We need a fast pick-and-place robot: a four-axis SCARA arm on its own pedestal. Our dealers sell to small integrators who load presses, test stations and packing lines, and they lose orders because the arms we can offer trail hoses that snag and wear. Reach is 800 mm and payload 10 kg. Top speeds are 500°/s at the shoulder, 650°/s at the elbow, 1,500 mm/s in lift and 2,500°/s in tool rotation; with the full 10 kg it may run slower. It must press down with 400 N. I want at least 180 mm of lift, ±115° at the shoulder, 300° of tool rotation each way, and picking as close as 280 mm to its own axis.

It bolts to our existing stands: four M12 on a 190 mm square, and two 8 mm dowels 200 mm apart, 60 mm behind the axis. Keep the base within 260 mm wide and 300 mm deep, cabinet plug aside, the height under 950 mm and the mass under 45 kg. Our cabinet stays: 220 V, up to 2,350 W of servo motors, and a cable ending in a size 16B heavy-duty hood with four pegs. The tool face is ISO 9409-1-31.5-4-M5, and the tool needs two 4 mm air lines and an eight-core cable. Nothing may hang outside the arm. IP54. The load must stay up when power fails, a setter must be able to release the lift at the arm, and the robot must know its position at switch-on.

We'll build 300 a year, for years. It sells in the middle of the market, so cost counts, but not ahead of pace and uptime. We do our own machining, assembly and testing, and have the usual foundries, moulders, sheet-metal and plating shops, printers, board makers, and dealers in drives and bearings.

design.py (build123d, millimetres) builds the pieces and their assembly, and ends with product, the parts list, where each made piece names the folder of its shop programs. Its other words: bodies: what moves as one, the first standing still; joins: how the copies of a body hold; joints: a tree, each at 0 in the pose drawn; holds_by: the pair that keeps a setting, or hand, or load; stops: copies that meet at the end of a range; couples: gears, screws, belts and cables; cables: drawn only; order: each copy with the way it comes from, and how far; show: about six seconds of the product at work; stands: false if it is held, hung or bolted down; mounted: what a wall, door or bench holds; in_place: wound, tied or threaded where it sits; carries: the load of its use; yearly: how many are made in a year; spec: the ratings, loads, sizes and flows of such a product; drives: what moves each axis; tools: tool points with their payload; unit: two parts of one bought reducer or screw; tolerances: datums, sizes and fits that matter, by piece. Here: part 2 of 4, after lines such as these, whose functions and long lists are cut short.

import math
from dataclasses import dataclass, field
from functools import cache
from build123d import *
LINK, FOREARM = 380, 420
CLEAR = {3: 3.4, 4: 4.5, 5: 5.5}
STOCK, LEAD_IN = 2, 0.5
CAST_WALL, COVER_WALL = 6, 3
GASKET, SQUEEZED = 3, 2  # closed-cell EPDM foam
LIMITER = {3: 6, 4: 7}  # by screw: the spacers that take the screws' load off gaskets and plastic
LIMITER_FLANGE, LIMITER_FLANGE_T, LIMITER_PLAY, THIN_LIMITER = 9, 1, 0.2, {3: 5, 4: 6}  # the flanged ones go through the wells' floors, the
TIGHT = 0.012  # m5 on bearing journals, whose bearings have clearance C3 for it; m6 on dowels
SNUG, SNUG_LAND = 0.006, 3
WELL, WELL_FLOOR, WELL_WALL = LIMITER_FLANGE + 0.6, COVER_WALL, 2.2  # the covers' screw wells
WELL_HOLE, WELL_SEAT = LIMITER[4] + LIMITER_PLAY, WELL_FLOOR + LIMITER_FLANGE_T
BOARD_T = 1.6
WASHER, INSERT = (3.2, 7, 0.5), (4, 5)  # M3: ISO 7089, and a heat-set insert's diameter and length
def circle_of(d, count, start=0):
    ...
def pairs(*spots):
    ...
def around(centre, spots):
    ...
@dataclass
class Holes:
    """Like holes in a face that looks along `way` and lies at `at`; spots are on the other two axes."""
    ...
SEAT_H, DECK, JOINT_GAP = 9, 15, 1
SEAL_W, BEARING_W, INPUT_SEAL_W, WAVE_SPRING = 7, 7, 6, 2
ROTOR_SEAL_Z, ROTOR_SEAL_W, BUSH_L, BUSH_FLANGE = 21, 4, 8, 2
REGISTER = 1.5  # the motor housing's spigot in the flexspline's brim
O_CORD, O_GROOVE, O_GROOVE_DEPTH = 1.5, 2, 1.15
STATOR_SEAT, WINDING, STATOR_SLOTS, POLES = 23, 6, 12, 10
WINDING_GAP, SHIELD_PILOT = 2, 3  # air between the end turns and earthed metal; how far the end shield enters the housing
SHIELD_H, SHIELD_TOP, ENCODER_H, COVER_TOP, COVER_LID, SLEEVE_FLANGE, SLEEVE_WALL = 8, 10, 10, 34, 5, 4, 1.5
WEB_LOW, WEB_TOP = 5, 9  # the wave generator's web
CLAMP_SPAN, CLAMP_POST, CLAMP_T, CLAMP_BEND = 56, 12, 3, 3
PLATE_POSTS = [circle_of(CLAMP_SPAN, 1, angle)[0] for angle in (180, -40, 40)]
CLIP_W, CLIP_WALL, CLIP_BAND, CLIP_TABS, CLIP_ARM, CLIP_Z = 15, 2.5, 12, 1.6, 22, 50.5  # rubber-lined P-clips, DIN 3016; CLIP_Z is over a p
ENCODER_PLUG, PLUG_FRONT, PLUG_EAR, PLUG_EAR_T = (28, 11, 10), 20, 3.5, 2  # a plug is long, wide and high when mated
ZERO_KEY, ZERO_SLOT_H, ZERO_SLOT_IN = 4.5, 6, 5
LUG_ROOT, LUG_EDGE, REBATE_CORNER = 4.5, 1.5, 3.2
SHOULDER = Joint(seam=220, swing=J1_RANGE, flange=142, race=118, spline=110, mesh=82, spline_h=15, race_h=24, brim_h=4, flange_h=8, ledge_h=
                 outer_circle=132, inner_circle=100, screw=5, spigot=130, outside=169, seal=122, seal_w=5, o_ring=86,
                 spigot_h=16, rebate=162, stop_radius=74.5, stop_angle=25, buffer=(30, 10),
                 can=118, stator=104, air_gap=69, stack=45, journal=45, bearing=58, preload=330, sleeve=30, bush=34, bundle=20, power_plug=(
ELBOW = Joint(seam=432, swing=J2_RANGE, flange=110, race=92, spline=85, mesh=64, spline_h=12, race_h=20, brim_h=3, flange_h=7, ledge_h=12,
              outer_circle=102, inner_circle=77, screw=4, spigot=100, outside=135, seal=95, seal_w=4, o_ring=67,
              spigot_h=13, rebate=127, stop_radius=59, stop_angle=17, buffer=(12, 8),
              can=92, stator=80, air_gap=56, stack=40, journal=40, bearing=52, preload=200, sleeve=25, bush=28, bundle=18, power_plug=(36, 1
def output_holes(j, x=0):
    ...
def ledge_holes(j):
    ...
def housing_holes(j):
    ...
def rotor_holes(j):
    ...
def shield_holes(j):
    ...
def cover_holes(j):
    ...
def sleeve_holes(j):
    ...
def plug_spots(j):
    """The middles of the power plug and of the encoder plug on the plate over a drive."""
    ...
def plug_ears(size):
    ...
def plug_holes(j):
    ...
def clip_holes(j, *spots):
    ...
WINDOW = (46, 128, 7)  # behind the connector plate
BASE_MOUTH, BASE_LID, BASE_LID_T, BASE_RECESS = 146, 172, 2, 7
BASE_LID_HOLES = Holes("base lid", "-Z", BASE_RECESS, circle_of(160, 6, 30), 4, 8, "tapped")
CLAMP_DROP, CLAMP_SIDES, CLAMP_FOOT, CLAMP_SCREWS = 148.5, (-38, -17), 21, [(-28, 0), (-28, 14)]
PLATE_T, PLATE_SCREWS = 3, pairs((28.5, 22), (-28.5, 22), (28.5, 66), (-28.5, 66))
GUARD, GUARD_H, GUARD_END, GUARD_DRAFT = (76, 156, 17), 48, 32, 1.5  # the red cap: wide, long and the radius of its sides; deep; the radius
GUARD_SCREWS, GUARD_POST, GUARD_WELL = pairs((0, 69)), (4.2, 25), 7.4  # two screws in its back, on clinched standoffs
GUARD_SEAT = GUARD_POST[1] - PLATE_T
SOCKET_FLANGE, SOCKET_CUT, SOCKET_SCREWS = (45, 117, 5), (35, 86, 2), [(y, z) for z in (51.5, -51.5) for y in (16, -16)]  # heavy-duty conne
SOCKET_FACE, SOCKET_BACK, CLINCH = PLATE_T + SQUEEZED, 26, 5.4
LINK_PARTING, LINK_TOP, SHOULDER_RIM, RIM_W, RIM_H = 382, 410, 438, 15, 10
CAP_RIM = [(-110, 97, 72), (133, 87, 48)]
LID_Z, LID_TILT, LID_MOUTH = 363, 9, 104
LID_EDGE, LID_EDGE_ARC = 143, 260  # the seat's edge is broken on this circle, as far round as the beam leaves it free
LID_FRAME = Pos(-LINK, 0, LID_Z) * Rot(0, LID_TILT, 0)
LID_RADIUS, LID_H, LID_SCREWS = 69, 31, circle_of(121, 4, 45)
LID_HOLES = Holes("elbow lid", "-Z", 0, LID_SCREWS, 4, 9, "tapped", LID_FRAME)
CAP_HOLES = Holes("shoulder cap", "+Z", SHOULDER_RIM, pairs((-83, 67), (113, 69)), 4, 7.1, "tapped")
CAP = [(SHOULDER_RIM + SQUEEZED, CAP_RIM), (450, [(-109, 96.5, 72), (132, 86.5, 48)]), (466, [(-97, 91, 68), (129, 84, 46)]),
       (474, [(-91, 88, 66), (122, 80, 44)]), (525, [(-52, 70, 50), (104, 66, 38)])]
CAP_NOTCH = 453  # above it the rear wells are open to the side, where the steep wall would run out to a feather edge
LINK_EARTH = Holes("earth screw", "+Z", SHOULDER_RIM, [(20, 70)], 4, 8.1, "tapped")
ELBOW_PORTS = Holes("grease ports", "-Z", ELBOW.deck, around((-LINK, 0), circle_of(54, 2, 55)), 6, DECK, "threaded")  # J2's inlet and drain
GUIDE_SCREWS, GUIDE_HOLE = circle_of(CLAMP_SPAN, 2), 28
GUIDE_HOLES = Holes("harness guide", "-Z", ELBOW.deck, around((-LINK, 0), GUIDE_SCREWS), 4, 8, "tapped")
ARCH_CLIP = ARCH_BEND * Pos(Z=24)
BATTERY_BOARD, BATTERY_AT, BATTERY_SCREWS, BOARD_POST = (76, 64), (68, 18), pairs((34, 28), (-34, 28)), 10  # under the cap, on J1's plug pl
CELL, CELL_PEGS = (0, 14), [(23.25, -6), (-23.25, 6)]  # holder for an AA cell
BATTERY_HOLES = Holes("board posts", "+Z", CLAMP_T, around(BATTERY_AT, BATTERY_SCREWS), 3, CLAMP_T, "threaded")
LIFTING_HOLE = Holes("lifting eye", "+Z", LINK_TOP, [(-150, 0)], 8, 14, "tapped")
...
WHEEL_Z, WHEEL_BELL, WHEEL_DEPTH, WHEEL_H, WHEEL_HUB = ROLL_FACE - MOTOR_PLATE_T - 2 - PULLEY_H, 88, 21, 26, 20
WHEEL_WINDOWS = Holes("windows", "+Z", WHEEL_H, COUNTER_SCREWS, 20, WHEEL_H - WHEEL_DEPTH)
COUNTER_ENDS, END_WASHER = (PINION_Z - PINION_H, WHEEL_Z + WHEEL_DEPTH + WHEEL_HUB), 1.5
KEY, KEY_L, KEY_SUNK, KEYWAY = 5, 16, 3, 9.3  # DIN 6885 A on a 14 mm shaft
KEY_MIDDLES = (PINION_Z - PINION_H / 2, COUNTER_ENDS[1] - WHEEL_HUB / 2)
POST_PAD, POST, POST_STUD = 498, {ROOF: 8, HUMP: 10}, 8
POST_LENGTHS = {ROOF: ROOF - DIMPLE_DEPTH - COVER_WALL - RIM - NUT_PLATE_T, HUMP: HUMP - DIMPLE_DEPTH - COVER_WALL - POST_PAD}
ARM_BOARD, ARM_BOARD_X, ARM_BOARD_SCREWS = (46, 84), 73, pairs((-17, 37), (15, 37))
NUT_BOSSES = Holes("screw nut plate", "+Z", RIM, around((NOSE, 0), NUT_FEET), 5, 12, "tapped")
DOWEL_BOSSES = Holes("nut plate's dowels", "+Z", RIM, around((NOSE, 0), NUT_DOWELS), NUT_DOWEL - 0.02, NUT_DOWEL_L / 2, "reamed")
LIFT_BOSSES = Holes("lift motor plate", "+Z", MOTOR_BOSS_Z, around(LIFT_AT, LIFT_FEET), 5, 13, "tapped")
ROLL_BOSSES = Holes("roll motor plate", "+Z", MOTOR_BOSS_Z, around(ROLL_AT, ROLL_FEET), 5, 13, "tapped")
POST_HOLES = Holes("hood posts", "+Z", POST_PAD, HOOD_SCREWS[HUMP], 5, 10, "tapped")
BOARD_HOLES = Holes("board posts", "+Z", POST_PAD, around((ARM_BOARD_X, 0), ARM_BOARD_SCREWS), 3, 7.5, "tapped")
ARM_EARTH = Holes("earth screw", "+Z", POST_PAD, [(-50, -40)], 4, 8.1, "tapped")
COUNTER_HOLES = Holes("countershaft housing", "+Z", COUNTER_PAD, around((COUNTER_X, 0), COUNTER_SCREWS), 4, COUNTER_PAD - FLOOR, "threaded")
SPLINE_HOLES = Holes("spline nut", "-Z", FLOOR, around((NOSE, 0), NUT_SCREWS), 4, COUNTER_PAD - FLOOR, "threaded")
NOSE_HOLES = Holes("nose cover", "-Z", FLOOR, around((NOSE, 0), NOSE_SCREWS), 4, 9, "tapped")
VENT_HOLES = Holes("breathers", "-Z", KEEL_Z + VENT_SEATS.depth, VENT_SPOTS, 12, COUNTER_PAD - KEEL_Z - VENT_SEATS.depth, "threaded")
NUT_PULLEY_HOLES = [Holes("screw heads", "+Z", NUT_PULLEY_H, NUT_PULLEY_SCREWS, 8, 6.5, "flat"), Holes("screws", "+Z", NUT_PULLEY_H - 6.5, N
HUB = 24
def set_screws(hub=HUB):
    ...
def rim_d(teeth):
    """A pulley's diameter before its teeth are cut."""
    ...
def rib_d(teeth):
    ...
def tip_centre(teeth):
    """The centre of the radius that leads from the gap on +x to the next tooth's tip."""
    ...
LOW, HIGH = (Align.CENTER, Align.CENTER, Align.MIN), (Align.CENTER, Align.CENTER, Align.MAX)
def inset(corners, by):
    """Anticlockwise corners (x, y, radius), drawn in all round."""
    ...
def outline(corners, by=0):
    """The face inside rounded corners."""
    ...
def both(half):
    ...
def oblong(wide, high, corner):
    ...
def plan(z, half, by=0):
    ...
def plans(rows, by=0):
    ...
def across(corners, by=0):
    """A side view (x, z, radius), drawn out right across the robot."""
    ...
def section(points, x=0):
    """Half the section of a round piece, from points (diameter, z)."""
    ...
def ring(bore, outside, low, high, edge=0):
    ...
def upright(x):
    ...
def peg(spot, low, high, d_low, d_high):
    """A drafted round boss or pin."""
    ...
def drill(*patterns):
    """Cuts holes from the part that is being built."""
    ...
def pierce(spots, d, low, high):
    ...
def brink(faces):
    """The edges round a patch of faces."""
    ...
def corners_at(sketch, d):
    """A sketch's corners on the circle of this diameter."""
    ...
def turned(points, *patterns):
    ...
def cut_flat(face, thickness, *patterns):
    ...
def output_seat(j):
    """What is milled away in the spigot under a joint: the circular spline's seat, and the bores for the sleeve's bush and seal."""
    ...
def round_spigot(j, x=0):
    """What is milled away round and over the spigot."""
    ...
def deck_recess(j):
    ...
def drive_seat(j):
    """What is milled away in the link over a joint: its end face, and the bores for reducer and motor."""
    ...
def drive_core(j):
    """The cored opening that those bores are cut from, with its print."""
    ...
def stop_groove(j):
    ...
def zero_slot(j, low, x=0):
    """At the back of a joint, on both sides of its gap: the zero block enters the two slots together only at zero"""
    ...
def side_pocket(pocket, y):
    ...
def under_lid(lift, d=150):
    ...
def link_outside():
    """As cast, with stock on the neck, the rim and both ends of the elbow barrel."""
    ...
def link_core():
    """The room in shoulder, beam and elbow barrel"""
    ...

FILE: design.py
def make_inner_link():
    outside, core = link_outside(), link_core()
    cuts = [stop_groove(SHOULDER), zero_slot(SHOULDER, SHOULDER.neck), round_spigot(ELBOW, -LINK), zero_slot(ELBOW, ELBOW.seam - ZERO_SLOT_H, -LINK)]
    with BuildPart() as over_rim:  # the rim is faced, and its edge broken
        with Locations((0, 0, SHOULDER_RIM - 2 * LEAD_IN)):
            Box(300, 220, 10, align=LOW)
        loft([plan(SHOULDER_RIM - 2 * LEAD_IN, CAP_RIM, -LEAD_IN), plan(SHOULDER_RIM, CAP_RIM, LEAD_IN)], ruled=True, mode=Mode.SUBTRACT)
    with BuildPart() as lid_edge:
        revolve(section([(LID_EDGE - 2, LEAD_IN - 1), (LID_EDGE + 10, LEAD_IN - 1), (LID_EDGE + 4, LEAD_IN + 2)]), Axis.Z, LID_EDGE_ARC)
    with BuildPart() as link:
        add(outside)
        add(core, mode=Mode.SUBTRACT)
        revolve(section(drive_seat(SHOULDER)), Axis.Z, mode=Mode.SUBTRACT)
        add(cuts, mode=Mode.SUBTRACT)
        add(over_rim.part, mode=Mode.SUBTRACT)
        revolve(section(output_seat(ELBOW), -LINK), upright(-LINK), mode=Mode.SUBTRACT)
        revolve(section(deck_recess(ELBOW), -LINK), upright(-LINK), mode=Mode.SUBTRACT)
        add(under_lid(0), mode=Mode.SUBTRACT)
        add(lid_edge.part.moved(LID_FRAME * Rot(Z=180 - LID_EDGE_ARC / 2)), mode=Mode.SUBTRACT)
        add(side_pocket(J1_ZERO_POCKET, J1_ZERO_HOLES.at), mode=Mode.SUBTRACT)
        drill(*ledge_holes(SHOULDER), CAP_HOLES, LID_HOLES, J1_ZERO_HOLES, GREASE_HOLE, LINK_EARTH, LIFTING_HOLE)
        drill(output_holes(ELBOW, -LINK), ELBOW_PORTS, GUIDE_HOLES)
    return link.part


def on_side(x, z, depth, side):
    """A point so deep in one side of the forearm."""
    (x0, y0, _), (x1, y1, _) = arm()
    return Vector(x, side * (y0 + (y1 - y0) * (x - x0) / (x1 - x0) - depth), z)


def facet(corners, at_rim, at_floor, side):
    """A shallow panel with bevelled edges, sunk into one side of the chassis."""
    def sunk(by, out):
        return Wire.make_polygon([on_side(x, z, at_rim + (at_floor - at_rim) * (RIM - z) / (RIM - FLOOR) - out, side) for x, z, _ in inset([(x, z, 0) for x, z in corners], -by)])

    return Solid.make_loft([sunk(0, 0), sunk(12, 10)], ruled=True)


@cache
def chassis_outside(stock=0):
    with BuildPart() as body:
        loft(plans(TUB) + [plan(RIM + stock, arm(), -0.15)], ruled=True)
        add(across(KEEL), mode=Mode.INTERSECT)
        for side in (1, -1):
            for panel in FACETS:
                add(facet(*panel, side), mode=Mode.SUBTRACT)
        add(peg((0, 0), ELBOW.neck - STOCK, FLOOR + 22, ELBOW.outside, ELBOW.outside + 1.6))
        with BuildPart(mode=Mode.PRIVATE) as pad:
            loft([plan(FLOOR - stock, NOSE_RIM), plan(KEEL_Z + 1, NOSE_RIM, -0.3)], ruled=True)
        add(pad.part.moved(Pos(NOSE, 0)))
    return body.part


def web(spot, toward, top, thick):
    """A drafted rib from a boss to the nearest wall."""
    way = Vector(*toward)
    place = Pos(*spot) * Rot(Z=math.degrees(math.atan2(way.Y, way.X)))
    half = [(-thick / 2, thick / 2, thick / 2 - 0.1), (way.length, thick / 2, 1)]
    return Solid.make_loft([plan(FLOOR, half, -(top - FLOOR) / 45).outer_wire(), plan(top, half).outer_wire()], ruled=True).moved(place)


@cache
def chassis_core(stock=0):
    """The room in the chassis, round the elbow's tower, the pads and the bosses"""
    tower = ELBOW.ledge + ELBOW.ledge_h
    with BuildPart() as core:
        loft(plans(TUB_ROOM) + [plan(RIM + 35, arm(9, 7, 7), 1)], ruled=True)
        add(across(KEEL, CAST_WALL - 0.5), mode=Mode.INTERSECT)
        add(peg((0, 0), FLOOR, tower, 128, 125), mode=Mode.SUBTRACT)
        add(peg((NOSE, 0), FLOOR, COUNTER_PAD, 82, 78), mode=Mode.SUBTRACT)
        add(peg((COUNTER_X, 0), FLOOR, COUNTER_PAD + stock, COUNTER_FLANGE + 6, COUNTER_FLANGE + 2), mode=Mode.SUBTRACT)
        for x, y in NUT_BOSSES.spots + DOWEL_BOSSES.spots:
            add(web((x, y), (-20 * (x < NOSE), math.copysign(24, y)), RIM + stock, 14), mode=Mode.SUBTRACT)
        for x, y in NOSE_HOLES.spots[2:]:
            add(web((x, y), (0, math.copysign(20, y)), COUNTER_PAD + 3, 13), mode=Mode.SUBTRACT)
        for spot in VENT_SPOTS:
            add(web(spot, (0, 25), COUNTER_PAD, 28), mode=Mode.SUBTRACT)
        for x, y in LIFT_BOSSES.spots + ROLL_BOSSES.spots:
            add(peg((x, y), FLOOR, MOTOR_BOSS_Z + stock, 17, 14), mode=Mode.SUBTRACT)
            if abs(y) > 45:
                add(web((x, y), (0, math.copysign(35, y)), MOTOR_BOSS_Z - 5, 7), mode=Mode.SUBTRACT)
        for x, y in POST_HOLES.spots:
            add(peg((x, y), FLOOR, POST_PAD + stock, 15, 12.5), mode=Mode.SUBTRACT)
            add(web((x, y), (0, math.copysign(35, y)), tower - 2, 7), mode=Mode.SUBTRACT)
        add(web((J2_ZERO_POCKET[0], -50), (0, -40), FLOOR + 16, 56), mode=Mode.SUBTRACT)
        add(web((PANEL_X + PANEL_WALL - 15, 0), (-5, 0), PANEL_Z + PANEL[1] / 2, 30), mode=Mode.SUBTRACT)
        for spot in BOARD_HOLES.spots + ARM_EARTH.spots:
            add(peg(spot, FLOOR, POST_PAD + stock, 12.5, 10), mode=Mode.SUBTRACT)
        for x, y in BOARD_HOLES.spots[:2]:
            add(web((x - 8, y), (70, 0), tower - 2, 6), mode=Mode.SUBTRACT)
        revolve(section(drive_core(ELBOW)), Axis.Z)
    return core.part


def make_forearm_chassis():
    outside, core, cuts = chassis_outside(), chassis_core(), [stop_groove(ELBOW), zero_slot(ELBOW, ELBOW.neck)]
    with BuildPart() as chassis:
        add(outside)
        add(core, mode=Mode.SUBTRACT)
        revolve(section(drive_seat(ELBOW)), Axis.Z, mode=Mode.SUBTRACT)
        add(cuts, mode=Mode.SUBTRACT)
        with BuildSketch(Plane.XY.offset(SEAM)):
            add(plan(0, arm(), -2))
            add(plan(0, arm(), LEDGE), mode=Mode.SUBTRACT)
        extrude(amount=RIM - SEAM, mode=Mode.SUBTRACT)
        revolve(section([(0, FLOOR - 1), (NUT_RING + 4, FLOOR - 1), (NUT_RING + 4, FLOOR), (NUT_RING, FLOOR, LEAD_IN), (NUT_RING, COUNTER_PAD + 1), (0, COUNTER_PAD + 1)], NOSE),
                upright(NOSE), mode=Mode.SUBTRACT)
        with BuildSketch(Plane.XY.offset(FLOOR)):
            with Locations((COUNTER_X, 0)):
                SlotCenterToCenter(SLOT, COUNTER_NOSE + 0.2)
        extrude(amount=COUNTER_PAD - FLOOR, mode=Mode.SUBTRACT)
        with BuildSketch(Plane.YZ.offset(PANEL_X)):
            with Locations((0, PANEL_Z)):
                RectangleRounded(PANEL[0] + 1, PANEL[1] + 1, PANEL[2] + 0.5)
        extrude(amount=-10, mode=Mode.SUBTRACT)
        add(side_pocket(J2_ZERO_POCKET, J2_ZERO_HOLES.at), mode=Mode.SUBTRACT)
        drill(*ledge_holes(ELBOW), NUT_BOSSES, DOWEL_BOSSES, LIFT_BOSSES, ROLL_BOSSES, POST_HOLES, BOARD_HOLES, ARM_EARTH, COUNTER_HOLES, SPLINE_HOLES)
        drill(NOSE_HOLES, VENT_SEATS, VENT_HOLES, PANEL_HOLES, PANEL_MOUTH, J2_ZERO_HOLES)
    return chassis.part


# ================================================================ moulded covers: a skin, the room in it, bosses that stand in the room, openings from outside
def shell(rows, edge, wall=0):
    """A cover's outside from its rim to its crown, or with a wall the room in it."""
    way = math.copysign(1, rows[-1][0] - rows[0][0])
    if wall:
        rows = [(rows[0][0] - way, rows[0][1]), *[(z - way * wall / 3, half) for z, half in rows[1:-1]], (rows[-1][0] - way * wall, rows[-1][1])]
    with BuildPart() as body:
        loft(plans(rows, wall), ruled=True)
        fillet(body.faces().sort_by(Axis.Z)[-1 if way > 0 else 0].edges(), edge - wall)
    return body.part


def wells(spots, rim, crown, tie=0):
    """Tubes that run from the crown down to the rim, and the wells and screw holes in them. A tie fills the gap between tube and wall."""
    way, flare = math.copysign(1, crown - rim), abs(crown - rim) / 30
    ties = [(x + math.copysign(tie, x), y + math.copysign(tie, y)) for x, y in spots if tie]
    tubes = [peg(spot, rim, crown, WELL + 2 * WELL_WALL, WELL + 2 * WELL_WALL + flare) for spot in spots + ties]
    hollow = [(0, rim), (WELL_HOLE, rim), (WELL_HOLE, rim + way * WELL_FLOOR), (WELL, rim + way * WELL_FLOOR), (WELL + flare, crown + way), (0, crown + way)]
    return tubes, [Solid.revolve(section(hollow), 360, Axis.Z).moved(Pos(*spot)) for spot in spots]


def outward(spot, half, start, end, by=0):
    """A drafted boss or notch that runs from a screw away from the cover's middle."""
    ends = [plan(start, half, by), plan(end, half, by - max(abs(end - start) / 60, 0.5))]
    return Solid.make_loft([face.outer_wire() for face in ends], ruled=True).moved(Pos(*spot) * Rot(Z=math.degrees(math.atan2(spot[1], spot[0]))))


def moulded(skin, room, bosses, openings):
    with BuildPart() as hollow:
        add(room)
        if bosses:
            add(bosses, mode=Mode.SUBTRACT)
    with BuildPart() as cover:
        add(skin)
        add(hollow.part, mode=Mode.SUBTRACT)
        add(openings, mode=Mode.SUBTRACT)
    return cover.part


def guard_shell(wall=0):
    wide, long, side = GUARD
    with BuildPart() as body:
        with BuildSketch(Plane.XY.offset(-bool(wall))):
            Rectangle(wide - 2 * wall, long - 2 * wall)
        extrude(amount=GUARD_H - wall + bool(wall), taper=GUARD_DRAFT)
        fillet(body.faces().sort_by(Axis.Z)[-1].edges().sort_by(SortBy.LENGTH)[:2], GUARD_END - wall)
        fillet([edge for edge in body.edges() if abs(edge.center().X) > 1 and edge.center().Z > 1], side - wall)
    return body.part


def connector_cover_form():
    hole, radius = GUARD_POST[0] + 0.3, GUARD_WELL / 2 + WELL_WALL
    boss = [(-radius, radius, radius - 0.2), (2 * radius, radius, 1)]
    well = [(0, GUARD_SEAT - WELL_FLOOR), (hole, GUARD_SEAT - WELL_FLOOR), (hole, GUARD_SEAT), (GUARD_WELL, GUARD_SEAT), (GUARD_WELL + 0.8, GUARD_H), (0, GUARD_H)]
    return (guard_shell(), guard_shell(COVER_WALL), [outward(spot, boss, GUARD_SEAT - WELL_FLOOR, GUARD_H) for spot in GUARD_SCREWS],
            [turned(well).moved(Pos(*spot)) for spot in GUARD_SCREWS])


def shoulder_cap_form():
    (rim, _), (crown, _), radius = CAP[0], CAP[-1], WELL / 2 + 0.5
    tubes, hollows = wells(CAP_HOLES.spots, rim, crown)
    notch = [(-radius, radius, radius - 0.2), (15, radius + 2, 1)]
    for spot in CAP_HOLES.spots[2:]:
        tubes.append(outward(spot, notch, rim, crown, -WELL_WALL))
        hollows.append(outward(spot, notch, CAP_NOTCH, crown + 1))
    return shell(CAP, 12), shell(CAP, 12, COVER_WALL), tubes, hollows


def elbow_lid_form():
    def dish(wall):
        d = 2 * (LID_RADIUS - wall)
        with BuildPart() as body:
            revolve(section([(0, bool(wall)), (d, bool(wall)), (d - 1, -13 + wall / 3), (d - 17, wall - LID_H), (0, wall - LID_H)]), Axis.Z)
            fillet(body.faces().sort_by(Axis.Z)[0].edges(), 7 - wall)
        return body.part

    def scallop(spot, top, wall):
        """A screw's well, open to the side."""
        return outward(spot, [(-WELL / 2, WELL / 2, WELL / 2 - 0.2), (15, WELL / 2 + 2, 1)], top, -LID_H - 1, -wall)

    openings = [scallop(spot, -WELL_FLOOR, 0) for spot in LID_SCREWS] + [peg(spot, -WELL_FLOOR, 0, WELL_HOLE, WELL_HOLE) for spot in LID_SCREWS]
    return dish(0), dish(COVER_WALL), [scallop(spot, 0, WELL_WALL) for spot in LID_SCREWS], openings


def nose_cover_form():
    """Its seal runs on the stop flange; the cover takes none of the lift's load."""
    front, rear = wells(NOSE_SCREWS[:2], NOSE_COVER[0][0], NOSE_LOW, tie=3), wells(NOSE_SCREWS[2:], NOSE_COVER[0][0], NOSE_LOW)
    tubes, hollows = front[0] + rear[0], front[1] + rear[1]
    (land, seal, width), top = NOSE_SEAL, SPLINE_PULLEY_Z - SPLINE_FACE - STOP_FLANGE_T - 1.5
    boss = turned([(0, NOSE_LOW), (seal + 6, NOSE_LOW), (seal + 5.5, top), (0, top)])
    bore = turned([(0, NOSE_LOW - 1), (seal, NOSE_LOW - 1), (seal, NOSE_LOW + width), (land + 3, NOSE_LOW + width), (land + 3, top), (0, top)])
    return shell(NOSE_COVER, 6), shell(NOSE_COVER, 6, COVER_WALL), tubes + [boss], hollows + [bore]


def hood_shell(wall=0):
    rows = [(HOOD[0][0] - bool(wall), HOOD[0][1]), *HOOD[1:]]
    with BuildPart() as deck:
        loft([plan(*HOOD_DECK[0], wall), plan(ROOF - wall, HOOD_DECK[1][1], wall)], ruled=True)
        fillet(deck.faces().sort_by(Axis.Z)[-1].edges(), 5.5 - wall)
    with BuildPart() as body:
        loft(plans(rows, wall), ruled=True)
        add(across(HOOD_CREST, wall), mode=Mode.INTERSECT)
        fillet(brink([face for face in body.faces() if face.center().Z > 555 and face.normal_at().Z > 0.4]), 9 - wall)
        add(deck.part)
        fillet(body.edges(Select.NEW), HOOD_BLEND + wall)
        for side in (1, -1) * (not wall):
            add(Solid.extrude(Face(Wire.make_polygon([on_side(*corner, side) for corner in HOOD_FACET])), (30, -0.5 * side, 0)))
    return body.part


def hood_form():
    bosses, openings = [], [peg(LAMP, HUMP - COVER_WALL, HUMP + 1, LAMP_THREAD + 0.3, LAMP_THREAD + 0.3)]
    wide = THIN_LIMITER[4] + LIMITER_PLAY
    for top, spots in HOOD_SCREWS.items():
        seat = top - DIMPLE_DEPTH
        for spot in spots:
            bosses.append(peg(spot, seat - COVER_WALL, top, DIMPLE + 4, DIMPLE + 5))
            openings += [peg(spot, seat, top + 1, DIMPLE - 0.5, DIMPLE), peg(spot, seat - COVER_WALL, seat, wide, wide)]
    boss = turned([(INSERT[0], TOWER_SEAT), (TOWER_BOSS, TOWER_SEAT), (TOWER_BOSS + 0.4, ROOF), (INSERT[0], ROOF)])
    bosses += [boss.moved(Pos(*spot)) for spot in around((NOSE, 0), TOWER_SCREWS)]
    openings.append(Solid.extrude(plan(ROOF - COVER_WALL, TOWER[0][1], -TOWER_PLAY), (0, 0, COVER_WALL + 1)).moved(Pos(NOSE, 0)))
    return hood_shell(), hood_shell(COVER_WALL), bosses, openings


def tower_form():
    body, hole = shell(TOWER, TOWER_EDGE), THIN_LIMITER[3] + LIMITER_PLAY
    with BuildPart() as ear:
        loft([outline(TOWER_EAR), outline(TOWER_EAR, 0.1).moved(Pos(Z=TOWER_EAR_T))], ruled=True)
    with BuildPart() as skin:
        loft([plan(TOWER_FOOT, TOWER_SHOULDER, -0.2), plan(TOWER_ROOT, TOWER_SHOULDER)], ruled=True)
        add(body)
        fillet([edge for face in skin.faces() for wire in face.inner_wires() for edge in wire.edges()], TOWER_BLEND)
        with Locations(*[Pos(x, y, TOWER_FOOT) * Rot(Z=180 * (y < 0)) for x, y in TOWER_SCREWS]):
            add(ear.part)
    skirt = [(TOWER_FOOT, inset(both(TOWER_SHOULDER), -0.2)[:1:-1]), (TOWER_SEAT, TOWER_SHOULDER)]
    return skin.part, shell(skirt + TOWER, TOWER_EDGE, TOWER_WALL), [], [peg(spot, TOWER_FOOT, TOWER_SEAT, hole, hole + 0.1) for spot in TOWER_SCREWS]


def make_connector_cover():
    """It guards the socket and its levers until the cabinet's cable is plugged in, and comes off by its two screws; the plate under it stays sealed."""
    return moulded(*connector_cover_form())


def make_shoulder_cap():
    return moulded(*shoulder_cap_form())


def make_elbow_lid():
    return moulded(*elbow_lid_form())


def make_nose_cover():
    return moulded(*nose_cover_form())


def make_hood():
    return moulded(*hood_form())


def make_tower():
    return moulded(*tower_form())


# ================================================================ gaskets and flat pieces
def blank(outside, inside=None, **holes):
    """A flat outline with a window and round holes, given as name=(spots, diameter)."""
    with BuildSketch() as flat:
        add(outside)
        if inside:
            add(inside, mode=Mode.SUBTRACT)
        for spots, d in holes.values():
            with Locations(*spots):
                Circle(d / 2, mode=Mode.SUBTRACT)
    return flat.face()


def disc(d):
    return Face(Wire.make_circle(d / 2))


def limiter_holes(spots, limiter=LIMITER[4]):
    """The foam grips its limiters."""
    return spots, limiter - 0.2


def base_gasket_blank():
    return blank(disc(BASE_LID), disc(BASE_MOUTH), screws=limiter_holes(BASE_LID_HOLES.spots))


def connector_gasket_blank():
    return blank(plan(0, oblong(*GUARD)), plan(0, oblong(*WINDOW)), screws=limiter_holes(PLATE_SCREWS))


def socket_gasket_blank():
    return blank(plan(0, oblong(*SOCKET_FLANGE)), plan(0, oblong(*SOCKET_CUT)), screws=limiter_holes(SOCKET_SCREWS))


def cap_gasket_blank():
    return blank(plan(0, CAP_RIM, 0.3), plan(0, CAP_RIM, RIM_W), screws=limiter_holes(CAP_HOLES.spots))


def lid_gasket_blank():
    return blank(disc(2 * LID_RADIUS), disc(LID_MOUTH + 4), screws=limiter_holes(LID_SCREWS))


def hood_gasket_blank():
    """The hood's posts set its squeeze."""
    return blank(plan(0, arm(), 0.5), plan(0, arm(), LEDGE))


def nose_gasket_blank():
    with BuildSketch() as window:
        add(plan(0, NOSE_RIM, 6))
        with Locations(*NOSE_SCREWS):
            Circle(WELL / 2 + WELL_WALL, mode=Mode.SUBTRACT)
    return blank(plan(0, NOSE_RIM), window.face(), screws=limiter_holes(NOSE_SCREWS))


def tower_gasket_blank():
    """The hood's bosses set its squeeze."""
    return blank(plan(0, TOWER_SHOULDER, -0.2), plan(0, TOWER[0][1], -TOWER_PLAY))

def panel_gasket_blank():
    return blank(plan(0, oblong(*PANEL)), button=([(0, BUTTON_Z)], PANEL_MOUTH.d), screws=limiter_holes(PANEL_SCREWS, LIMITER[3]))


def make_gasket(face):
    return cut_flat(face, GASKET)


def base_lid_blank():
    return blank(disc(BASE_LID), screws=(BASE_LID_HOLES.spots, CLEAR[4]))


def make_base_lid():
    return cut_flat(base_lid_blank(), BASE_LID_T)


def connector_plate_blank():
    return blank(plan(0, oblong(*GUARD)), plan(0, oblong(*SOCKET_CUT)), screws=(PLATE_SCREWS, CLEAR[4]), nuts=(SOCKET_SCREWS, CLINCH), standoffs=(GUARD_SCREWS, GUARD_POST[0]))


def make_connector_plate():
    return cut_flat(connector_plate_blank(), PLATE_T)


def nose_panel_blank():
    return blank(plan(0, oblong(*PANEL)), screws=(PANEL_SCREWS, CLEAR[3]))


def make_nose_panel():
    return cut_flat(nose_panel_blank(), PLATE_T, BUTTON_HOLE)


def harness_guide_blank():
    return blank(outline([(-43, 0, 7), (0, -27, 21), (43, 0, 7), (0, 27, 21)]), disc(GUIDE_HOLE), screws=(GUIDE_SCREWS, CLEAR[4]))


def make_harness_guide():
    """Under J2 the harness turns freely in its bush, clear of the sleeve's edge."""
    return cut_flat(harness_guide_blank(), CLAMP_T)


def clip_post(left, right, height):
    """Corners (x, z, radius) of an upright, from its foot round the flag that backs a P-clip at that height."""
    foot, (low, high) = CLAMP_BEND + CLAMP_T, (height - CLIP_W / 2 - 2, height + CLIP_W / 2 + 2)
    return [(left, foot, 0), (right, foot, 0), (right, low, 4), (8, low, 3), (8, high, 3), (left, high, 5)]


def angle_piece(j, base, post, *patterns):
    """A flat base, and an upright that is bent up from its -y edge, beside the harness."""
    (left, foot, _), (right, _, _) = post[:2]
    fold = CLAMP_BEND - j.clip_face
    with BuildPart() as piece:
        extrude(base, CLAMP_T, dir=(0, 0, 1))
        revolve(Plane.XZ.offset(-fold) * outline([(left, 0, 0), (right, 0, 0), (right, CLAMP_T, 0), (left, CLAMP_T, 0)]), Axis((0, fold, foot), (-1, 0, 0)), 90)
        extrude(Plane.XZ.offset(j.clip_face) * outline(post), CLAMP_T, dir=(0, -1, 0))
        drill(*patterns)
    return piece.part


def harness_clamp_form():
    j, (left, right) = SHOULDER, CLAMP_SIDES
    fold = CLAMP_BEND - j.clip_face
    base = blank(outline([(left, fold, 0), (right, fold, 0), (right, CLAMP_FOOT, 5), (left, CLAMP_FOOT, 5)]), screws=(CLAMP_SCREWS, CLEAR[4]))
    return j, base, clip_post(left, right, CLAMP_DROP), clip_holes(j, (-CLIP_ARM, CLAMP_DROP))


def make_harness_clamp():
    """It holds the harness on J1's axis, deep in the pedestal."""
    return angle_piece(*harness_clamp_form())


def plug_plate_form(j):
    """Open to one side, so that it goes round the harness. It has a wing for each plug and an upright for the clips; J1's also carries the battery board."""
    (power_x, power_y), (encoder_x, _) = plug_spots(j)
    fold, near, left, throat = CLAMP_BEND - j.clip_face, power_y - j.power_plug[1] / 2 - PLUG_EAR - 6, encoder_x - 7, 15
    rear, front, window, clips = [(power_x + 7, 5, 10), (30, 26, 5)], [], None, [(-CLIP_ARM, CLIP_Z)]
    post = clip_post(left, -throat, CLIP_Z)
    if j is SHOULDER:
        (x, y), (long, wide), floor = BATTERY_AT, BATTERY_BOARD, j.seat + j.lid + CLAMP_POST
        rear = [(power_x + 7, y - wide / 2 - 2, 5), (x + long / 2 + 2, y - wide / 2 - 2, 6), (x + long / 2 + 2, y + wide / 2 + 2, 6), (throat, y + wide / 2 + 2, 6), (throat, 26, 5)]
        window = plan(0, oblong(long - 22, wide - 18, 8)).moved(Pos(x, y))
        middle, screw = ARCH_CLIP.position, (ARCH_CLIP * Pos(-CLIP_ARM, 0)).position
        left, front = -62, [(-62, 10, 10)]
        *post, (_, top, _) = clip_post(left, -throat, CLIP_Z)
        post += [(-30, top, 8), (middle.X + 2, middle.Z - floor + 14, 4), (middle.X - 14, middle.Z - floor - 6, 4), (left, top - 18, 8)]
        clips.append((screw.X, screw.Z - floor))
    corners = [(left, fold, 0), (-throat, fold, 0), (-throat, throat, 14), (throat, throat, 14), (throat, near, 5), (power_x + 7, near, 5), *rear, (-13, 26, 5), (-13, 46, 5), (encoder_x - 7, 46, 5), *front]
    return j, blank(outline(corners), window, screws=(PLATE_POSTS, CLEAR[4])), post, plug_holes(j), clip_holes(j, *clips), *[BATTERY_HOLES] * (j is SHOULDER)


def make_plug_plate(j):
    return angle_piece(*plug_plate_form(j))


def buffer_blank(j):
    """About the joint's axis. It lies against one end of the rebate; turned over, against the other."""
    long, wide = j.buffer
    inner, outer = j.stop_radius - wide / 2, j.stop_radius + wide / 2
    return outline([(inner, -long / 2, 0), (outer, -long / 2, 1), (outer, long / 2, REBATE_CORNER), (inner, long / 2, 0)])


def make_stop_buffer(j):
    return cut_flat(buffer_blank(j), j.buffer_t)


def port_plate_blank():
    return blank(plan(0, PORT_PLATE), screws=(PORT_FEET, CLEAR[4]))


def make_port_plate():
    return cut_flat(port_plate_blank(), PORT_T, PORT_HOLES)


def bridge_blank():
    root, neck, side = BRIDGE[-1][0], BRIDGE_NECK / 2, LINE_CLIP_ARM + CLIP_W / 2
    front, rear = LINE_CLIP_X - CLIP_W / 2, LINE_CLIP_X + CLIP_W / 2
    tail = [(root, -neck, 6), (rear, -neck, 4), (rear, side, 5), (front, side, 5), (front, neck, 6), (root, neck, 6)]
    return blank(outline(both(BRIDGE)[:len(BRIDGE)] + tail + BRIDGE[::-1]), disc(SHAFT + 2))


def make_stop_bridge():
    """The lift's lower stop: it stands still over the screw nut's pulley. Its tongue carries the port plate, and its tail the clip of the tool's lines."""
    return cut_flat(bridge_blank(), BRIDGE_T, *BRIDGE_HOLES)


def motor_plate_blank(corners, feet):
    """The slots let the motor slide back to tension its belt."""
    with BuildSketch() as flat:
        add(outline(corners))
        Circle(MOTOR_PILOT / 2 + 0.15, mode=Mode.SUBTRACT)
        with Locations(*feet):
            SlotCenterToCenter(SLOT, CLEAR[5], mode=Mode.SUBTRACT)
    return flat.face()


def make_lift_motor_plate():
    return cut_flat(motor_plate_blank(LIFT_PLATE, LIFT_FEET), MOTOR_PLATE_T, MOTOR_HOLES, BRAKE_FOOT_HOLES)


def make_roll_motor_plate():
    return cut_flat(motor_plate_blank(ROLL_PLATE, ROLL_FEET), MOTOR_PLATE_T, MOTOR_HOLES)


def brake_plate_blank():
    with BuildSketch() as flat:
        Circle(BRAKE / 2 + 2)
        with Locations(*BRAKE_FEET):
            Circle(BRAKE_EAR / 2)
        fillet(corners_at(flat, BRAKE + 4), 4)
    return blank(flat.face(), disc(SQUARE + 10), screws=(BRAKE_FEET, CLEAR[4]))


def make_brake_plate():
    return cut_flat(brake_plate_blank(), BRAKE_PLATE_T, BRAKE_HOLES)


def retainer_blank():
    return blank(disc(RETAINER), disc(COUNTER_BEARING[1] - 3), screws=(RETAINER_HOLES.spots, CLEAR[3]))


def make_bearing_retainer():
    return cut_flat(retainer_blank(), RETAINER_T)


def make_board(size, screws, **holes):
    return cut_flat(blank(plan(0, oblong(*size, 2)), screws=(screws, 3.2), **holes), BOARD_T)


def make_battery_board():
    return make_board(BATTERY_BOARD, BATTERY_SCREWS, pegs=(around(CELL, CELL_PEGS), 2.65))


def make_forearm_board():
    return make_board(ARM_BOARD, ARM_BOARD_SCREWS)


def zero_block_blank():
    return blank(plan(0, oblong(*ZERO_BLOCK[:2], 3)), screws=([(ZERO_SPAN / 2, 0), (-ZERO_SPAN / 2, 0)], CLEAR[4]))


def make_zero_block():
    """A ground key, kept in its pocket: put end on into a joint's two zero slots, it sets the joint for mastering."""
    return cut_flat(zero_block_blank(), ZERO_BLOCK[2])


def nut_plate_blank():
    x, *size = NUT_PLATE_WINDOW
    return blank(plan(0, NUT_PLATE), plan(0, oblong(*size)).moved(Pos(x, 0)))


def dowel_slot():
    with BuildSketch() as slot:
        with Locations(NUT_DOWELS[1]):
            SlotCenterToCenter(*DOWEL_SLOT, rotation=90)
    return slot.face()


def make_screw_nut_plate():
    flat, slot = nut_plate_blank(), dowel_slot()
    with BuildPart() as plate:
        extrude(flat, NUT_PLATE_T, dir=(0, 0, 1))
        revolve(section([(0, 0), (NUT_RING, 0), (NUT_RING, NUT_PLATE_T, LEAD_IN), (NUT_RING + 4, NUT_PLATE_T), (0, NUT_PLATE_T + 1)]), Axis.Z, mode=Mode.SUBTRACT)
        drill(*NUT_PLATE_HOLES)
        extrude(slot, NUT_PLATE_T, dir=(0, 0, 1), mode=Mode.SUBTRACT)
    return plate.part


# ================================================================ turned pieces of the hollow drives
def housing_section(j):
    """The bearing's seat centres by its lowest land, and is a little wider above it for the glue."""
    lip, shoulder, step = j.base + INPUT_SEAL_W, j.iron - WINDING - WINDING_GAP, j.base + j.flange_h
    return [(j.input_seal, j.base - REGISTER, LEAD_IN), (j.race - SNUG, j.base - REGISTER, LEAD_IN), (j.race - SNUG, j.base), (j.flange - 0.02, j.base, LEAD_IN),
            (j.flange - 0.02, step, LEAD_IN), (j.can, step), (j.can, j.top, LEAD_IN),
            (j.stator + 0.04, j.top, LEAD_IN), (j.stator + 0.04, j.iron), (j.stator - 2, j.iron), (j.stator - 2, shoulder),
            (j.bearing + 0.05, shoulder, LEAD_IN), (j.bearing + 0.05, j.low_bearing + SNUG_LAND + 0.5), (j.bearing + SNUG, j.low_bearing + SNUG_LAND), (j.bearing + SNUG, j.low_bearing),
            (j.bearing - 4, j.low_bearing), (j.bearing - 4, lip), (j.input_seal, lip)]


def make_motor_housing(j, *grease_way):
    return turned(housing_section(j), *housing_holes(j), *grease_way)


def rotor_shaft_section(j):
    low, end, seat, journal = j.low_bearing + BEARING_W, j.top + SHIELD_TOP + ENCODER_H, j.journal + 3.96, j.journal + TIGHT
    return [(j.bore, WEB_TOP), (journal, WEB_TOP, LEAD_IN), (journal, low), (j.journal + 4, low), (j.journal + 4, j.iron - 4), (j.journal + 8, j.iron - 4), (j.journal + 8, j.iron),
            (seat, j.iron), (seat, j.high_bearing, LEAD_IN), (journal, j.high_bearing), (journal, j.top + SHIELD_TOP, LEAD_IN), (j.journal - 4.04, j.top + SHIELD_TOP),
            (j.journal - 4.04, end, LEAD_IN), (j.rotor_seal, end, LEAD_IN), (j.rotor_seal, ROTOR_SEAL_Z), (j.bore, ROTOR_SEAL_Z)]


def make_rotor_shaft(j):
    return turned(rotor_shaft_section(j), *rotor_holes(j))


def shield_section(j):
    low, lip, pilot = j.high_bearing, j.high_bearing + BEARING_W + WAVE_SPRING, j.stator + 0.04 - SNUG
    return [(j.bearing + SNUG, low, LEAD_IN), (pilot, low, LEAD_IN), (pilot, j.top), (j.can, j.top, LEAD_IN), (j.can, j.top + SHIELD_H, LEAD_IN), (j.stator - 0.02, j.top + SHIELD_H),
            (j.stator - 0.02, j.top + SHIELD_TOP, LEAD_IN), (j.journal + 5, j.top + SHIELD_TOP), (j.journal + 5, lip), (j.bearing + SNUG, lip)]


def make_end_shield(j):
    return turned(shield_section(j), *shield_holes(j))


def cover_section(j):
    low = j.top + SHIELD_H
    return [(j.stator + 0.04, low, LEAD_IN), (j.can, low, LEAD_IN), (j.can, j.lid, LEAD_IN), (j.sleeve + 0.2, j.lid, LEAD_IN), (j.sleeve + 0.2, j.lid - COVER_LID), (j.stator + 0.04, j.lid - COVER_LID)]


def make_encoder_cover(j):
    return turned(cover_section(j), *cover_holes(j))


def sleeve_section(j):
    """It keeps the harness off the fast rotor shaft. Its lower end runs in a bush and carries the lips of two seals."""
    low, top, bore = -DECK - 2, j.lid + SLEEVE_FLANGE, j.sleeve - 2 * SLEEVE_WALL
    return [(bore, low, LEAD_IN), (j.sleeve, low, LEAD_IN), (j.sleeve, j.lid), (j.sleeve + 17, j.lid), (j.sleeve + 17, top, LEAD_IN), (bore, top, 1)]


def make_cable_sleeve(j):
    return turned(sleeve_section(j), *sleeve_holes(j))


# ================================================================ turned pieces of the lift and roll drives
def tooth_outline(teeth):
    """Round gaps that flare into the tips."""
    radius, corner = tip_d(teeth) / 2, tip_centre(teeth)
    gap = Vector(radius - GROOVE_SUNK, 0)
    inward, outward = (gap - corner).normalized(), corner.normalized()
    flank = [corner + way * TIP_RADIUS for way in (inward, (inward + outward).normalized(), outward)]
    other = [Vector(point.X, -point.Y) for point in flank[::-1]]
    arcs = [other, (other[2], gap - Vector(GROOVE / 2, 0), flank[0]), flank, (flank[2], Vector(radius, 0).rotate(Axis.Z, 180 / teeth), other[0].rotate(Axis.Z, 360 / teeth))]
    return Face(Wire([Edge.make_three_point_arc(*[point.rotate(Axis.Z, 360 * k / teeth) for point in arc]) for k in range(teeth) for arc in arcs]))


def pulley(points, teeth, low, high, *patterns, keyed=False):
    """A turned blank, with teeth cut between two heights."""
    with BuildPart() as piece:
        revolve(section(points), Axis.Z)
        with BuildSketch(Plane.XY.offset(low)):
            Circle(rib_d(teeth) / 2 + 1)
            add(tooth_outline(teeth), mode=Mode.SUBTRACT)
        extrude(amount=high - low, mode=Mode.SUBTRACT)
        if keyed:
            Box(KEYWAY, KEY, max(z for _, z, *_ in points), align=(Align.MIN, Align.CENTER, Align.MIN), mode=Mode.SUBTRACT)
        drill(*patterns)
    return piece.part


def ribbed(teeth, low, high):
    """Rib and rim. The two pulleys of a belt have their ribs on opposite sides."""
    return [(rib_d(teeth), low), (rib_d(teeth), low + RIB_H), (rim_d(teeth), low + RIB_H), (rim_d(teeth), high)]


def motor_pulley_section(teeth):
    return [(MOTOR_SHAFT, 0, LEAD_IN), (HUB, 0, LEAD_IN), (HUB, HUB_H), *ribbed(teeth, HUB_H, PULLEY_H)]


def roll_pinion_section():
    return motor_pulley_section(ROLL_TEETH[0]) + [(MOTOR_SHAFT, PULLEY_H)]


def lift_pulley_section():
    neck, floor = SQUARE + 6, MOTOR_SHAFT_L - MOTOR_PLATE_T + 1
    return motor_pulley_section(LIFT_TEETH[0]) + [(neck, PULLEY_H), (neck, SQUARE_Z[1], 1), (0, SQUARE_Z[1]), (0, floor), (MOTOR_SHAFT, floor)]


def wheel_section():
    """A bell over the countershaft's upper bearing, so that the belt pulls in that bearing's plane."""
    top = WHEEL_DEPTH + WHEEL_HUB
    return [(WHEEL_BELL, 0, LEAD_IN), *ribbed(ROLL_TEETH[1], 0, WHEEL_H), (HUB + 2, WHEEL_H), (HUB + 2, top, LEAD_IN), (MOTOR_SHAFT, top, LEAD_IN),
            (MOTOR_SHAFT, WHEEL_DEPTH, LEAD_IN), (WHEEL_BELL, WHEEL_DEPTH)]


def spline_pinion_section():
    return [(MOTOR_SHAFT, 0, LEAD_IN), *ribbed(SPLINE_TEETH[0], 0, PINION_H), (MOTOR_SHAFT, PINION_H, LEAD_IN)]


def nut_pulley_section():
    return [(SHAFT + 1, -2.5), (NUT_PILOT - 0.03, -2.5, LEAD_IN), (NUT_PILOT - 0.03, 0), (rim_d(LIFT_TEETH[1]), 0), (rim_d(LIFT_TEETH[1]), NUT_TEETH_H),
            (rib_d(LIFT_TEETH[1]), NUT_TEETH_H), (rib_d(LIFT_TEETH[1]), NUT_PULLEY_H), (SHAFT + 1, NUT_PULLEY_H, LEAD_IN)]


def spline_pulley_section():
    """Its cup centres it on the nut; the stop flange is its rib."""
    cup, rim = NUT + 0.03, rim_d(SPLINE_TEETH[1])
    return [(cup, -SPLINE_CUP, LEAD_IN), (rim, -SPLINE_CUP), (rim, SPLINE_FACE), (FLANGE_SPIGOT, SPLINE_FACE, LEAD_IN), (FLANGE_SPIGOT, NUT_PULLEY_H),
            (SHAFT + 1, NUT_PULLEY_H), (SHAFT + 1, 0, LEAD_IN), (cup, 0)]


def make_roll_pinion():
    return pulley(roll_pinion_section(), ROLL_TEETH[0], HUB_H + RIB_H, PULLEY_H, *set_screws())


def make_roll_wheel():
    return pulley(wheel_section(), ROLL_TEETH[1], RIB_H, WHEEL_H, WHEEL_WINDOWS, keyed=True)


def make_spline_pinion():
    return pulley(spline_pinion_section(), SPLINE_TEETH[0], RIB_H, PINION_H, keyed=True)


def make_lift_motor_pulley():
    """Its square end is the brake's hub."""
    body = pulley(lift_pulley_section(), LIFT_TEETH[0], HUB_H + RIB_H, PULLEY_H, *set_screws())
    with BuildPart() as squared:
        add(body)
        with BuildSketch(Plane.XY.offset(SQUARE_Z[0])):
            Circle(SQUARE)
            Rectangle(SQUARE, SQUARE, mode=Mode.SUBTRACT)
        extrude(amount=SQUARE_Z[1] - SQUARE_Z[0], mode=Mode.SUBTRACT)
    return squared.part


def make_screw_nut_pulley():
    return pulley(nut_pulley_section(), LIFT_TEETH[1], 0, NUT_TEETH_H, *NUT_PULLEY_HOLES)


def make_spline_pulley():
    return pulley(spline_pulley_section(), SPLINE_TEETH[1], -SPLINE_CUP, SPLINE_FACE, *NUT_PULLEY_HOLES, FLANGE_HOLES)


def stop_flange_section():
    spigot, back, end, wiper = NUT_PULLEY_H + 0.5, SPLINE_FACE + STOP_FLANGE_T, SPLINE_PULLEY_Z - NOSE_LOW, NUT_PULLEY_H + FELT_H + WIPER_H
    return [(WIPER, spigot, LEAD_IN), (FLANGE_SPIGOT - 0.03, spigot, LEAD_IN), (FLANGE_SPIGOT - 0.03, SPLINE_FACE), (STOP_FLANGE, SPLINE_FACE, LEAD_IN), (STOP_FLANGE, back, LEAD_IN),
            (NOSE_SEAL[0], back), (NOSE_SEAL[0], end, LEAD_IN), (SHAFT + 1, end, LEAD_IN), (SHAFT + 1, wiper), (WIPER, wiper)]


def make_stop_flange():
    """The lift's upper stop. It turns with the shaft, holds wiper and felt, and leads the tool collar's blow through the spline nut into the chassis."""
    return turned(stop_flange_section(), FLANGE_SCREWS)


def countershaft_section():
    """Each end is a little short, so that its screw clamps pulley, spacer ring and bearing."""
    low, high, journal, end = COUNTER_ENDS[0] + 0.5, COUNTER_ENDS[1] - 0.5, COUNTER_BEARING[0] + TIGHT, MOTOR_SHAFT - 0.02
    collar, steps = (COUNTER_BEARINGS[0] + COUNTER_BEARING[2], COUNTER_BEARINGS[1]), (PINION_Z + 0.5, COUNTER_TOP + COUNTER_RING - 0.5)
    return [(0, low), (end, low, LEAD_IN), (end, steps[0]), (journal, steps[0]), (journal, collar[0]), (COUNTER_BEARING[0] + 4, collar[0]), (COUNTER_BEARING[0] + 4, collar[1]),
            (journal, collar[1]), (journal, steps[1]), (end, steps[1]), (end, high, LEAD_IN), (0, high)]


def countershaft_holes():
    return [Holes("end screw", way, z, [(0, 0)], 5, 11.5, "tapped") for way, z in (("-Z", COUNTER_ENDS[0] + 0.5), ("+Z", COUNTER_ENDS[1] - 0.5))]


def make_key():
    """Along z, standing on x = 0."""
    with BuildPart() as key:
        with BuildSketch(Plane.YZ):
            SlotOverall(KEY_L, KEY, rotation=90)
        extrude(amount=KEY)
    return key.part


def make_countershaft():
    key = make_key()
    with BuildPart() as shaft:
        revolve(section(countershaft_section()), Axis.Z)
        with Locations(*[(MOTOR_SHAFT / 2 - KEY_SUNK, 0, z) for z in KEY_MIDDLES]):
            add(key, mode=Mode.SUBTRACT)
        drill(*countershaft_holes())
    return shaft.part


def counter_housing_section():
    low, bore, step = COUNTER_BEARINGS[0] - 2, COUNTER_BEARING[1], COUNTER_PAD + COUNTER_FLANGE_H
    return [(bore - 3, low), (COUNTER_NOSE, low, LEAD_IN), (COUNTER_NOSE, COUNTER_PAD), (COUNTER_FLANGE, COUNTER_PAD, LEAD_IN), (COUNTER_FLANGE, step, LEAD_IN), (RETAINER, step),
            (RETAINER, COUNTER_TOP, LEAD_IN), (bore, COUNTER_TOP, LEAD_IN), (bore, COUNTER_BEARINGS[0]), (bore - 3, COUNTER_BEARINGS[0])]


def make_countershaft_housing():
    """It slides in its slots to tension the belt to the spline nut."""
    with BuildPart() as housing:
        revolve(section(counter_housing_section()), Axis.Z)
        with BuildSketch(Plane.XY.offset(COUNTER_PAD)):
            with Locations(*COUNTER_SCREWS):
                SlotCenterToCenter(*COUNTER_SLOT)
        extrude(amount=COUNTER_FLANGE_H, mode=Mode.SUBTRACT)
        drill(RETAINER_HOLES)
    return housing.part


def spacer_section(d, length):
    return ring(CLEAR[5], d, 0, length, LEAD_IN)


def make_spacer(d, length):
    return turned(spacer_section(d, length))


def post_hole(length):
    return Holes("hood screw", "+Z", length, [(0, 0)], 4, 9, "tapped")


def make_hood_post(top):
    length = POST_LENGTHS[top]
    with BuildPart() as post:
        with BuildSketch():
            RegularPolygon(POST[top] / 2, 6, major_radius=False)
        extrude(amount=length)
        revolve(section([(0, -POST_STUD), (5, -POST_STUD, LEAD_IN), (5, -2), (3.8, -2), (3.8, 0), (0, 0)]), Axis.Z)
        drill(post_hole(length))
    return post.part


def collar_section():
    return [(SHAFT, 0, LEAD_IN), (TOOL_SPIGOT, 0, LEAD_IN), (TOOL_SPIGOT, TOOL_SPIGOT_H), (TOOL_COLLAR, TOOL_SPIGOT_H, 1), (TOOL_COLLAR, TOOL_COLLAR_H, 1), (SHAFT, TOOL_COLLAR_H, LEAD_IN)]


def make_tool_collar():
    """A back cut opposite the slit lets one screw draw the thick ring shut."""
    with BuildPart() as collar:
        revolve(section(collar_section()), Axis.Z)
        Box(TOOL_COLLAR, SLIT, TOOL_COLLAR_H, align=(Align.MAX, Align.CENTER, Align.MIN), mode=Mode.SUBTRACT)
        drill(*TOOL_HOLES, TOOL_SET, *TOOL_CLAMP)
        with Locations((SHAFT / 2 + TOOL_HINGE, 0)):
            Box(TOOL_COLLAR, SLIT, TOOL_COLLAR_H, align=(Align.MIN, Align.CENTER, Align.MIN), mode=Mode.SUBTRACT)
    return collar.part


def stop_cap_section():
    relief = STOP_THREAD - 1.5
    return [(STOP_CAP_BORE, -STOP_THREAD_L, LEAD_IN), (STOP_THREAD, -STOP_THREAD_L, 0.7), (STOP_THREAD, -2), (relief, -2), (relief, 0), (STOP_CAP, 0), (STOP_CAP, STOP_CAP_H, 1),
            (STOP_CAP_BORE + 6, STOP_CAP_H), (STOP_CAP_BORE + 2, STOP_CAP_H - 1.5), (STOP_CAP_BORE, 0)]


def make_stop_cap():
    """Screwed into the shaft's top, it carries the lower stop's buffer, and its bell mouth leads the tool's lines into the bore."""
    with BuildPart() as cap:
        revolve(section(stop_cap_section()), Axis.Z)
        with Locations(*pairs((0, STOP_CAP_FLATS / 2 + 2))):
            Box(STOP_CAP, 4, STOP_CAP_H, align=LOW, mode=Mode.SUBTRACT)
    return cap.part


# ================================================================ bought pieces, to their catalogue sizes
def hexagon(across_flats, low, high, mode=Mode.ADD):
    corner = across_flats / math.cos(math.radians(30))
    extrude(Face(Wire.make_polygon([(x, y, low) for x, y in circle_of(corner, 6)])), high - low, dir=(0, 0, 1), mode=mode)


@cache
def make_cap_screw(d, length):
    with BuildPart() as screw:
        revolve(section([(0, -length), (d, -length, 0.12 * d), (d, 0), (1.5 * d + 1, 0), (1.5 * d + 1, d, 0.1 * d), (0, d)]), Axis.Z)
        hexagon({3: 2.5, 4: 3, 5: 4}[d], 0.45 * d, d, Mode.SUBTRACT)
    return screw.part


@cache
def make_button_screw(d, length):
    with BuildPart() as screw:
        revolve(section([(0, -length), (d, -length, 0.12 * d), (d, 0), (1.9 * d, 0), (1.9 * d, 0.08 * d), (1.6 * d, 0.3 * d), (0.85 * d, 0.55 * d), (0, 0.55 * d)]), Axis.Z)
        hexagon({3: 2, 4: 2.5, 6: 4, 8: 5}[d], 0.15 * d, d, Mode.SUBTRACT)
    return screw.part


@cache
def make_set_screw(d, length):
    with BuildPart() as screw:
        revolve(section([(0, -length), (d, -length, 0.12 * d), (d, 0), (0, 0)]), Axis.Z)
        hexagon(d / 2, -d / 2, 0, Mode.SUBTRACT)
    return screw.part


@cache
def make_ring(bore, outside, height, edge=0):
    """Washers, dowels, spring and buffer rings."""
    return turned(ring(bore, outside, 0, height, edge))


def make_clinch_nut():
    return turned([(4, -0.9), (CLINCH, -0.9), (CLINCH, 0), (7.9, 0), (7.9, 2), (4, 2)])


def make_standoff(d, length, stud, across_flats=None):
    with BuildPart() as standoff:
        hexagon(across_flats or 1.5 * d + 1, 0, length)
        Cylinder(d / 2, stud, align=HIGH)
        pierce([(0, 0)], d, length - 8, length)
    return standoff.part


def raceway(d, width):
    return [(d, width / 2 - 1.5), (d - 1.4, width / 2 - 0.5), (d - 1.4, width / 2 + 0.5), (d, width / 2 + 1.5)]


def make_inner_ring(bore, width):
    return turned([(bore, 0, 0.3), (bore + 5, 0), *raceway(bore + 5, width), (bore + 5, width), (bore, width, 0.3)])


def make_outer_ring(bore, outside, width):
    """With its balls and seals."""
    return turned([(bore + 5.06, 0.5), (outside - 5, 0.5), (outside - 5, 0), (outside, 0, 0.3), (outside, width, 0.3), (outside - 5, width), (outside - 5, width - 0.5),
                   (bore + 5.06, width - 0.5), *raceway(bore + 5.06, width)[::-1]])


def make_lip_seal(shaft, outside, width):
    """Its rubber coat is 0.2 larger than the seat."""
    back, lip, top = 0.3 * width, 0.7 * width, 0.85 * width
    return turned([(shaft + 1.5, 0), (outside + 0.2, 0, 0.4), (outside + 0.2, width), (outside - 2, width), (outside - 2, back), (shaft + 3, back), (shaft + 3, top), (shaft + 1, top),
                   (shaft - 0.3, lip), (shaft + 1.5, back)])


def make_sleeve_bush(j):
    """Its flange bears at z = 0. It is drawn free: pressing it in closes the bore."""
    low, seat, bore = BUSH_FLANGE - BUSH_L, j.bush + 0.04, j.sleeve + 0.15
    return turned([(bore, low), (seat, low, LEAD_IN), (seat, 0), (j.sleeve + 10, 0), (j.sleeve + 10, BUSH_FLANGE), (bore, BUSH_FLANGE, LEAD_IN)])


def make_o_ring(bore):
    with BuildPart() as o_ring:
        Torus((bore + O_CORD) / 2, O_CORD / 2)
    return o_ring.part


def make_circular_spline(j):
    return turned(ring(j.mesh + 0.2, j.spline - 0.02, 0, j.spline_h, LEAD_IN), Holes("", "-Z", 0, j.inner_screws, CLEAR[j.screw], j.spline_h))


def make_inner_race(j):
    """The joint's seal runs on its hardened and ground land."""
    low, land, top = j.spline_h, j.spline_h + 1 + j.seal_w, j.spline_h + j.race_h - 2
    middle, vee = (low + top) / 2, j.race_h / 5
    return turned([(j.mesh + 4, low), (j.spline, low), (j.spline, land), (j.race - 0.2, land), (j.race + vee - 0.2, middle), (j.race - 0.2, middle + vee), (j.race - 0.2, top), (j.mesh + 4, top)],
                  Holes("", "-Z", low, j.inner_screws, j.screw, 2.4 * j.screw))


def make_outer_race(j):
    low, top = j.spline_h + 1, j.spline_h + j.race_h
    middle, vee = j.spline_h + j.race_h / 2 - 1, j.race_h / 5
    return turned([(j.seal, low), (j.flange - 0.02, low), (j.flange - 0.02, top), (j.race, top), (j.race, middle + vee), (j.race + vee, middle), (j.race, low + j.seal_w), (j.seal, low + j.seal_w)],
                  Holes("", "-Z", low, j.outer_screws, CLEAR[j.screw], top - low), Holes("", "+Z", top, j.holding_screws, 3, 12))


def make_flexspline(j):
    brim = j.base - j.brim_h
    return turned([(j.mesh - 2, 1), (j.mesh, 1), (j.mesh, brim), (j.flange - 0.02, brim), (j.flange - 0.02, j.base), (j.race, j.base), (j.race, brim + 1), (j.mesh - 2, brim + 1)],
                  Holes("", "-Z", brim, j.outer_screws, CLEAR[j.screw], j.brim_h), Holes("", "-Z", brim, j.holding_screws, CLEAR[3], j.brim_h))


def make_wave_generator(j):
    hub = j.journal + TIGHT + SNUG
    return turned([(j.journal + 4, 1.5), (j.mesh - 2.2, 1.5), (j.mesh - 2.2, j.spline_h), (hub, j.spline_h, LEAD_IN), (hub, WEB_TOP), (j.bore, WEB_TOP),
                   (j.bore, WEB_LOW), (j.journal + 4, WEB_LOW)], Holes("", "-Z", WEB_LOW, j.generator_screws, CLEAR[3], WEB_TOP - WEB_LOW))

def make_stator(j):
    with BuildPart() as stator:
        revolve(section(ring(j.air_gap, j.stator, j.iron, j.iron + j.stack)), Axis.Z)
        depth, middle = (j.stator - j.air_gap) / 2 - 4.5, (j.stator + j.air_gap) / 4 - 1
        with BuildSketch(Plane.XY.offset(j.iron - WINDING)):
            with PolarLocations(middle, STATOR_SLOTS):
                RectangleRounded(depth, j.air_gap / 4, 2)
        extrude(amount=j.stack + 2 * WINDING)
    return stator.part


def make_rotor(j):
    with BuildPart() as rotor:
        revolve(section(ring(j.journal + 4, j.air_gap - 1, j.iron, j.iron + j.stack)), Axis.Z)
        with Locations((0, 0, j.iron)), PolarLocations(j.air_gap / 2 - 1, POLES):
            Box(3, 2, j.stack, align=LOW, mode=Mode.SUBTRACT)
    return rotor.part


def make_encoder_disc(j):
    return turned(ring(j.journal - 4, j.journal + 6, j.top + SHIELD_TOP + 1, j.top + SHIELD_TOP + ENCODER_H - 1))


def make_encoder_head(j):
    low = j.top + SHIELD_TOP
    with BuildPart() as head:
        revolve(section(ring(j.journal + 7, j.bearing + 16, low, low + ENCODER_H)), Axis.Z)
        split(bisect_by=Plane.XZ.offset(j.bearing / 2 + 2), keep=Keep.BOTTOM)
        pierce(j.encoder_screws, CLEAR[3], low, low + ENCODER_H)
    return head.part


def make_inline_plug(size):
    """A latching plug in its keyed socket, which two ears hold down."""
    long, wide, high = size
    with BuildPart() as plug:
        Box(long, wide, high, align=LOW)
        with BuildSketch():
            SlotCenterToCenter(wide + 2 * PLUG_EAR, 2 * PLUG_EAR, rotation=90)
        extrude(amount=PLUG_EAR_T)
        with Locations((0, 0, high)):
            Box(long / 2, wide / 3, 2.5, align=LOW)
        pierce(plug_ears(size), CLEAR[3], 0, PLUG_EAR_T)
    return plug.part


def make_user_port(bore):
    """A bulkhead union or coupler with a socket in each end; its collar bears at z = 0."""
    with BuildPart() as port:
        revolve(section([(0, -20), (10, -20), (10, -11), (12, -11), (12, 0), (10, 0), (10, 4.5, 0.5), (0, 4.5)]), Axis.Z)
        hexagon(14, 0, 3)
        pierce([(0, 0)], bore, -20, 4.5)
    return port.part


def make_breather():
    with BuildPart() as breather:
        revolve(section([(7, -9), (12, -9), (12, 0), (11, 0), (11, 4.5, 0.5), (0, 4.5), (0, 2.5), (7, 2.5)]), Axis.Z)
        hexagon(15, 0, 3)
        pierce([(0, 0)], 7, -9, 2.5)
    return breather.part
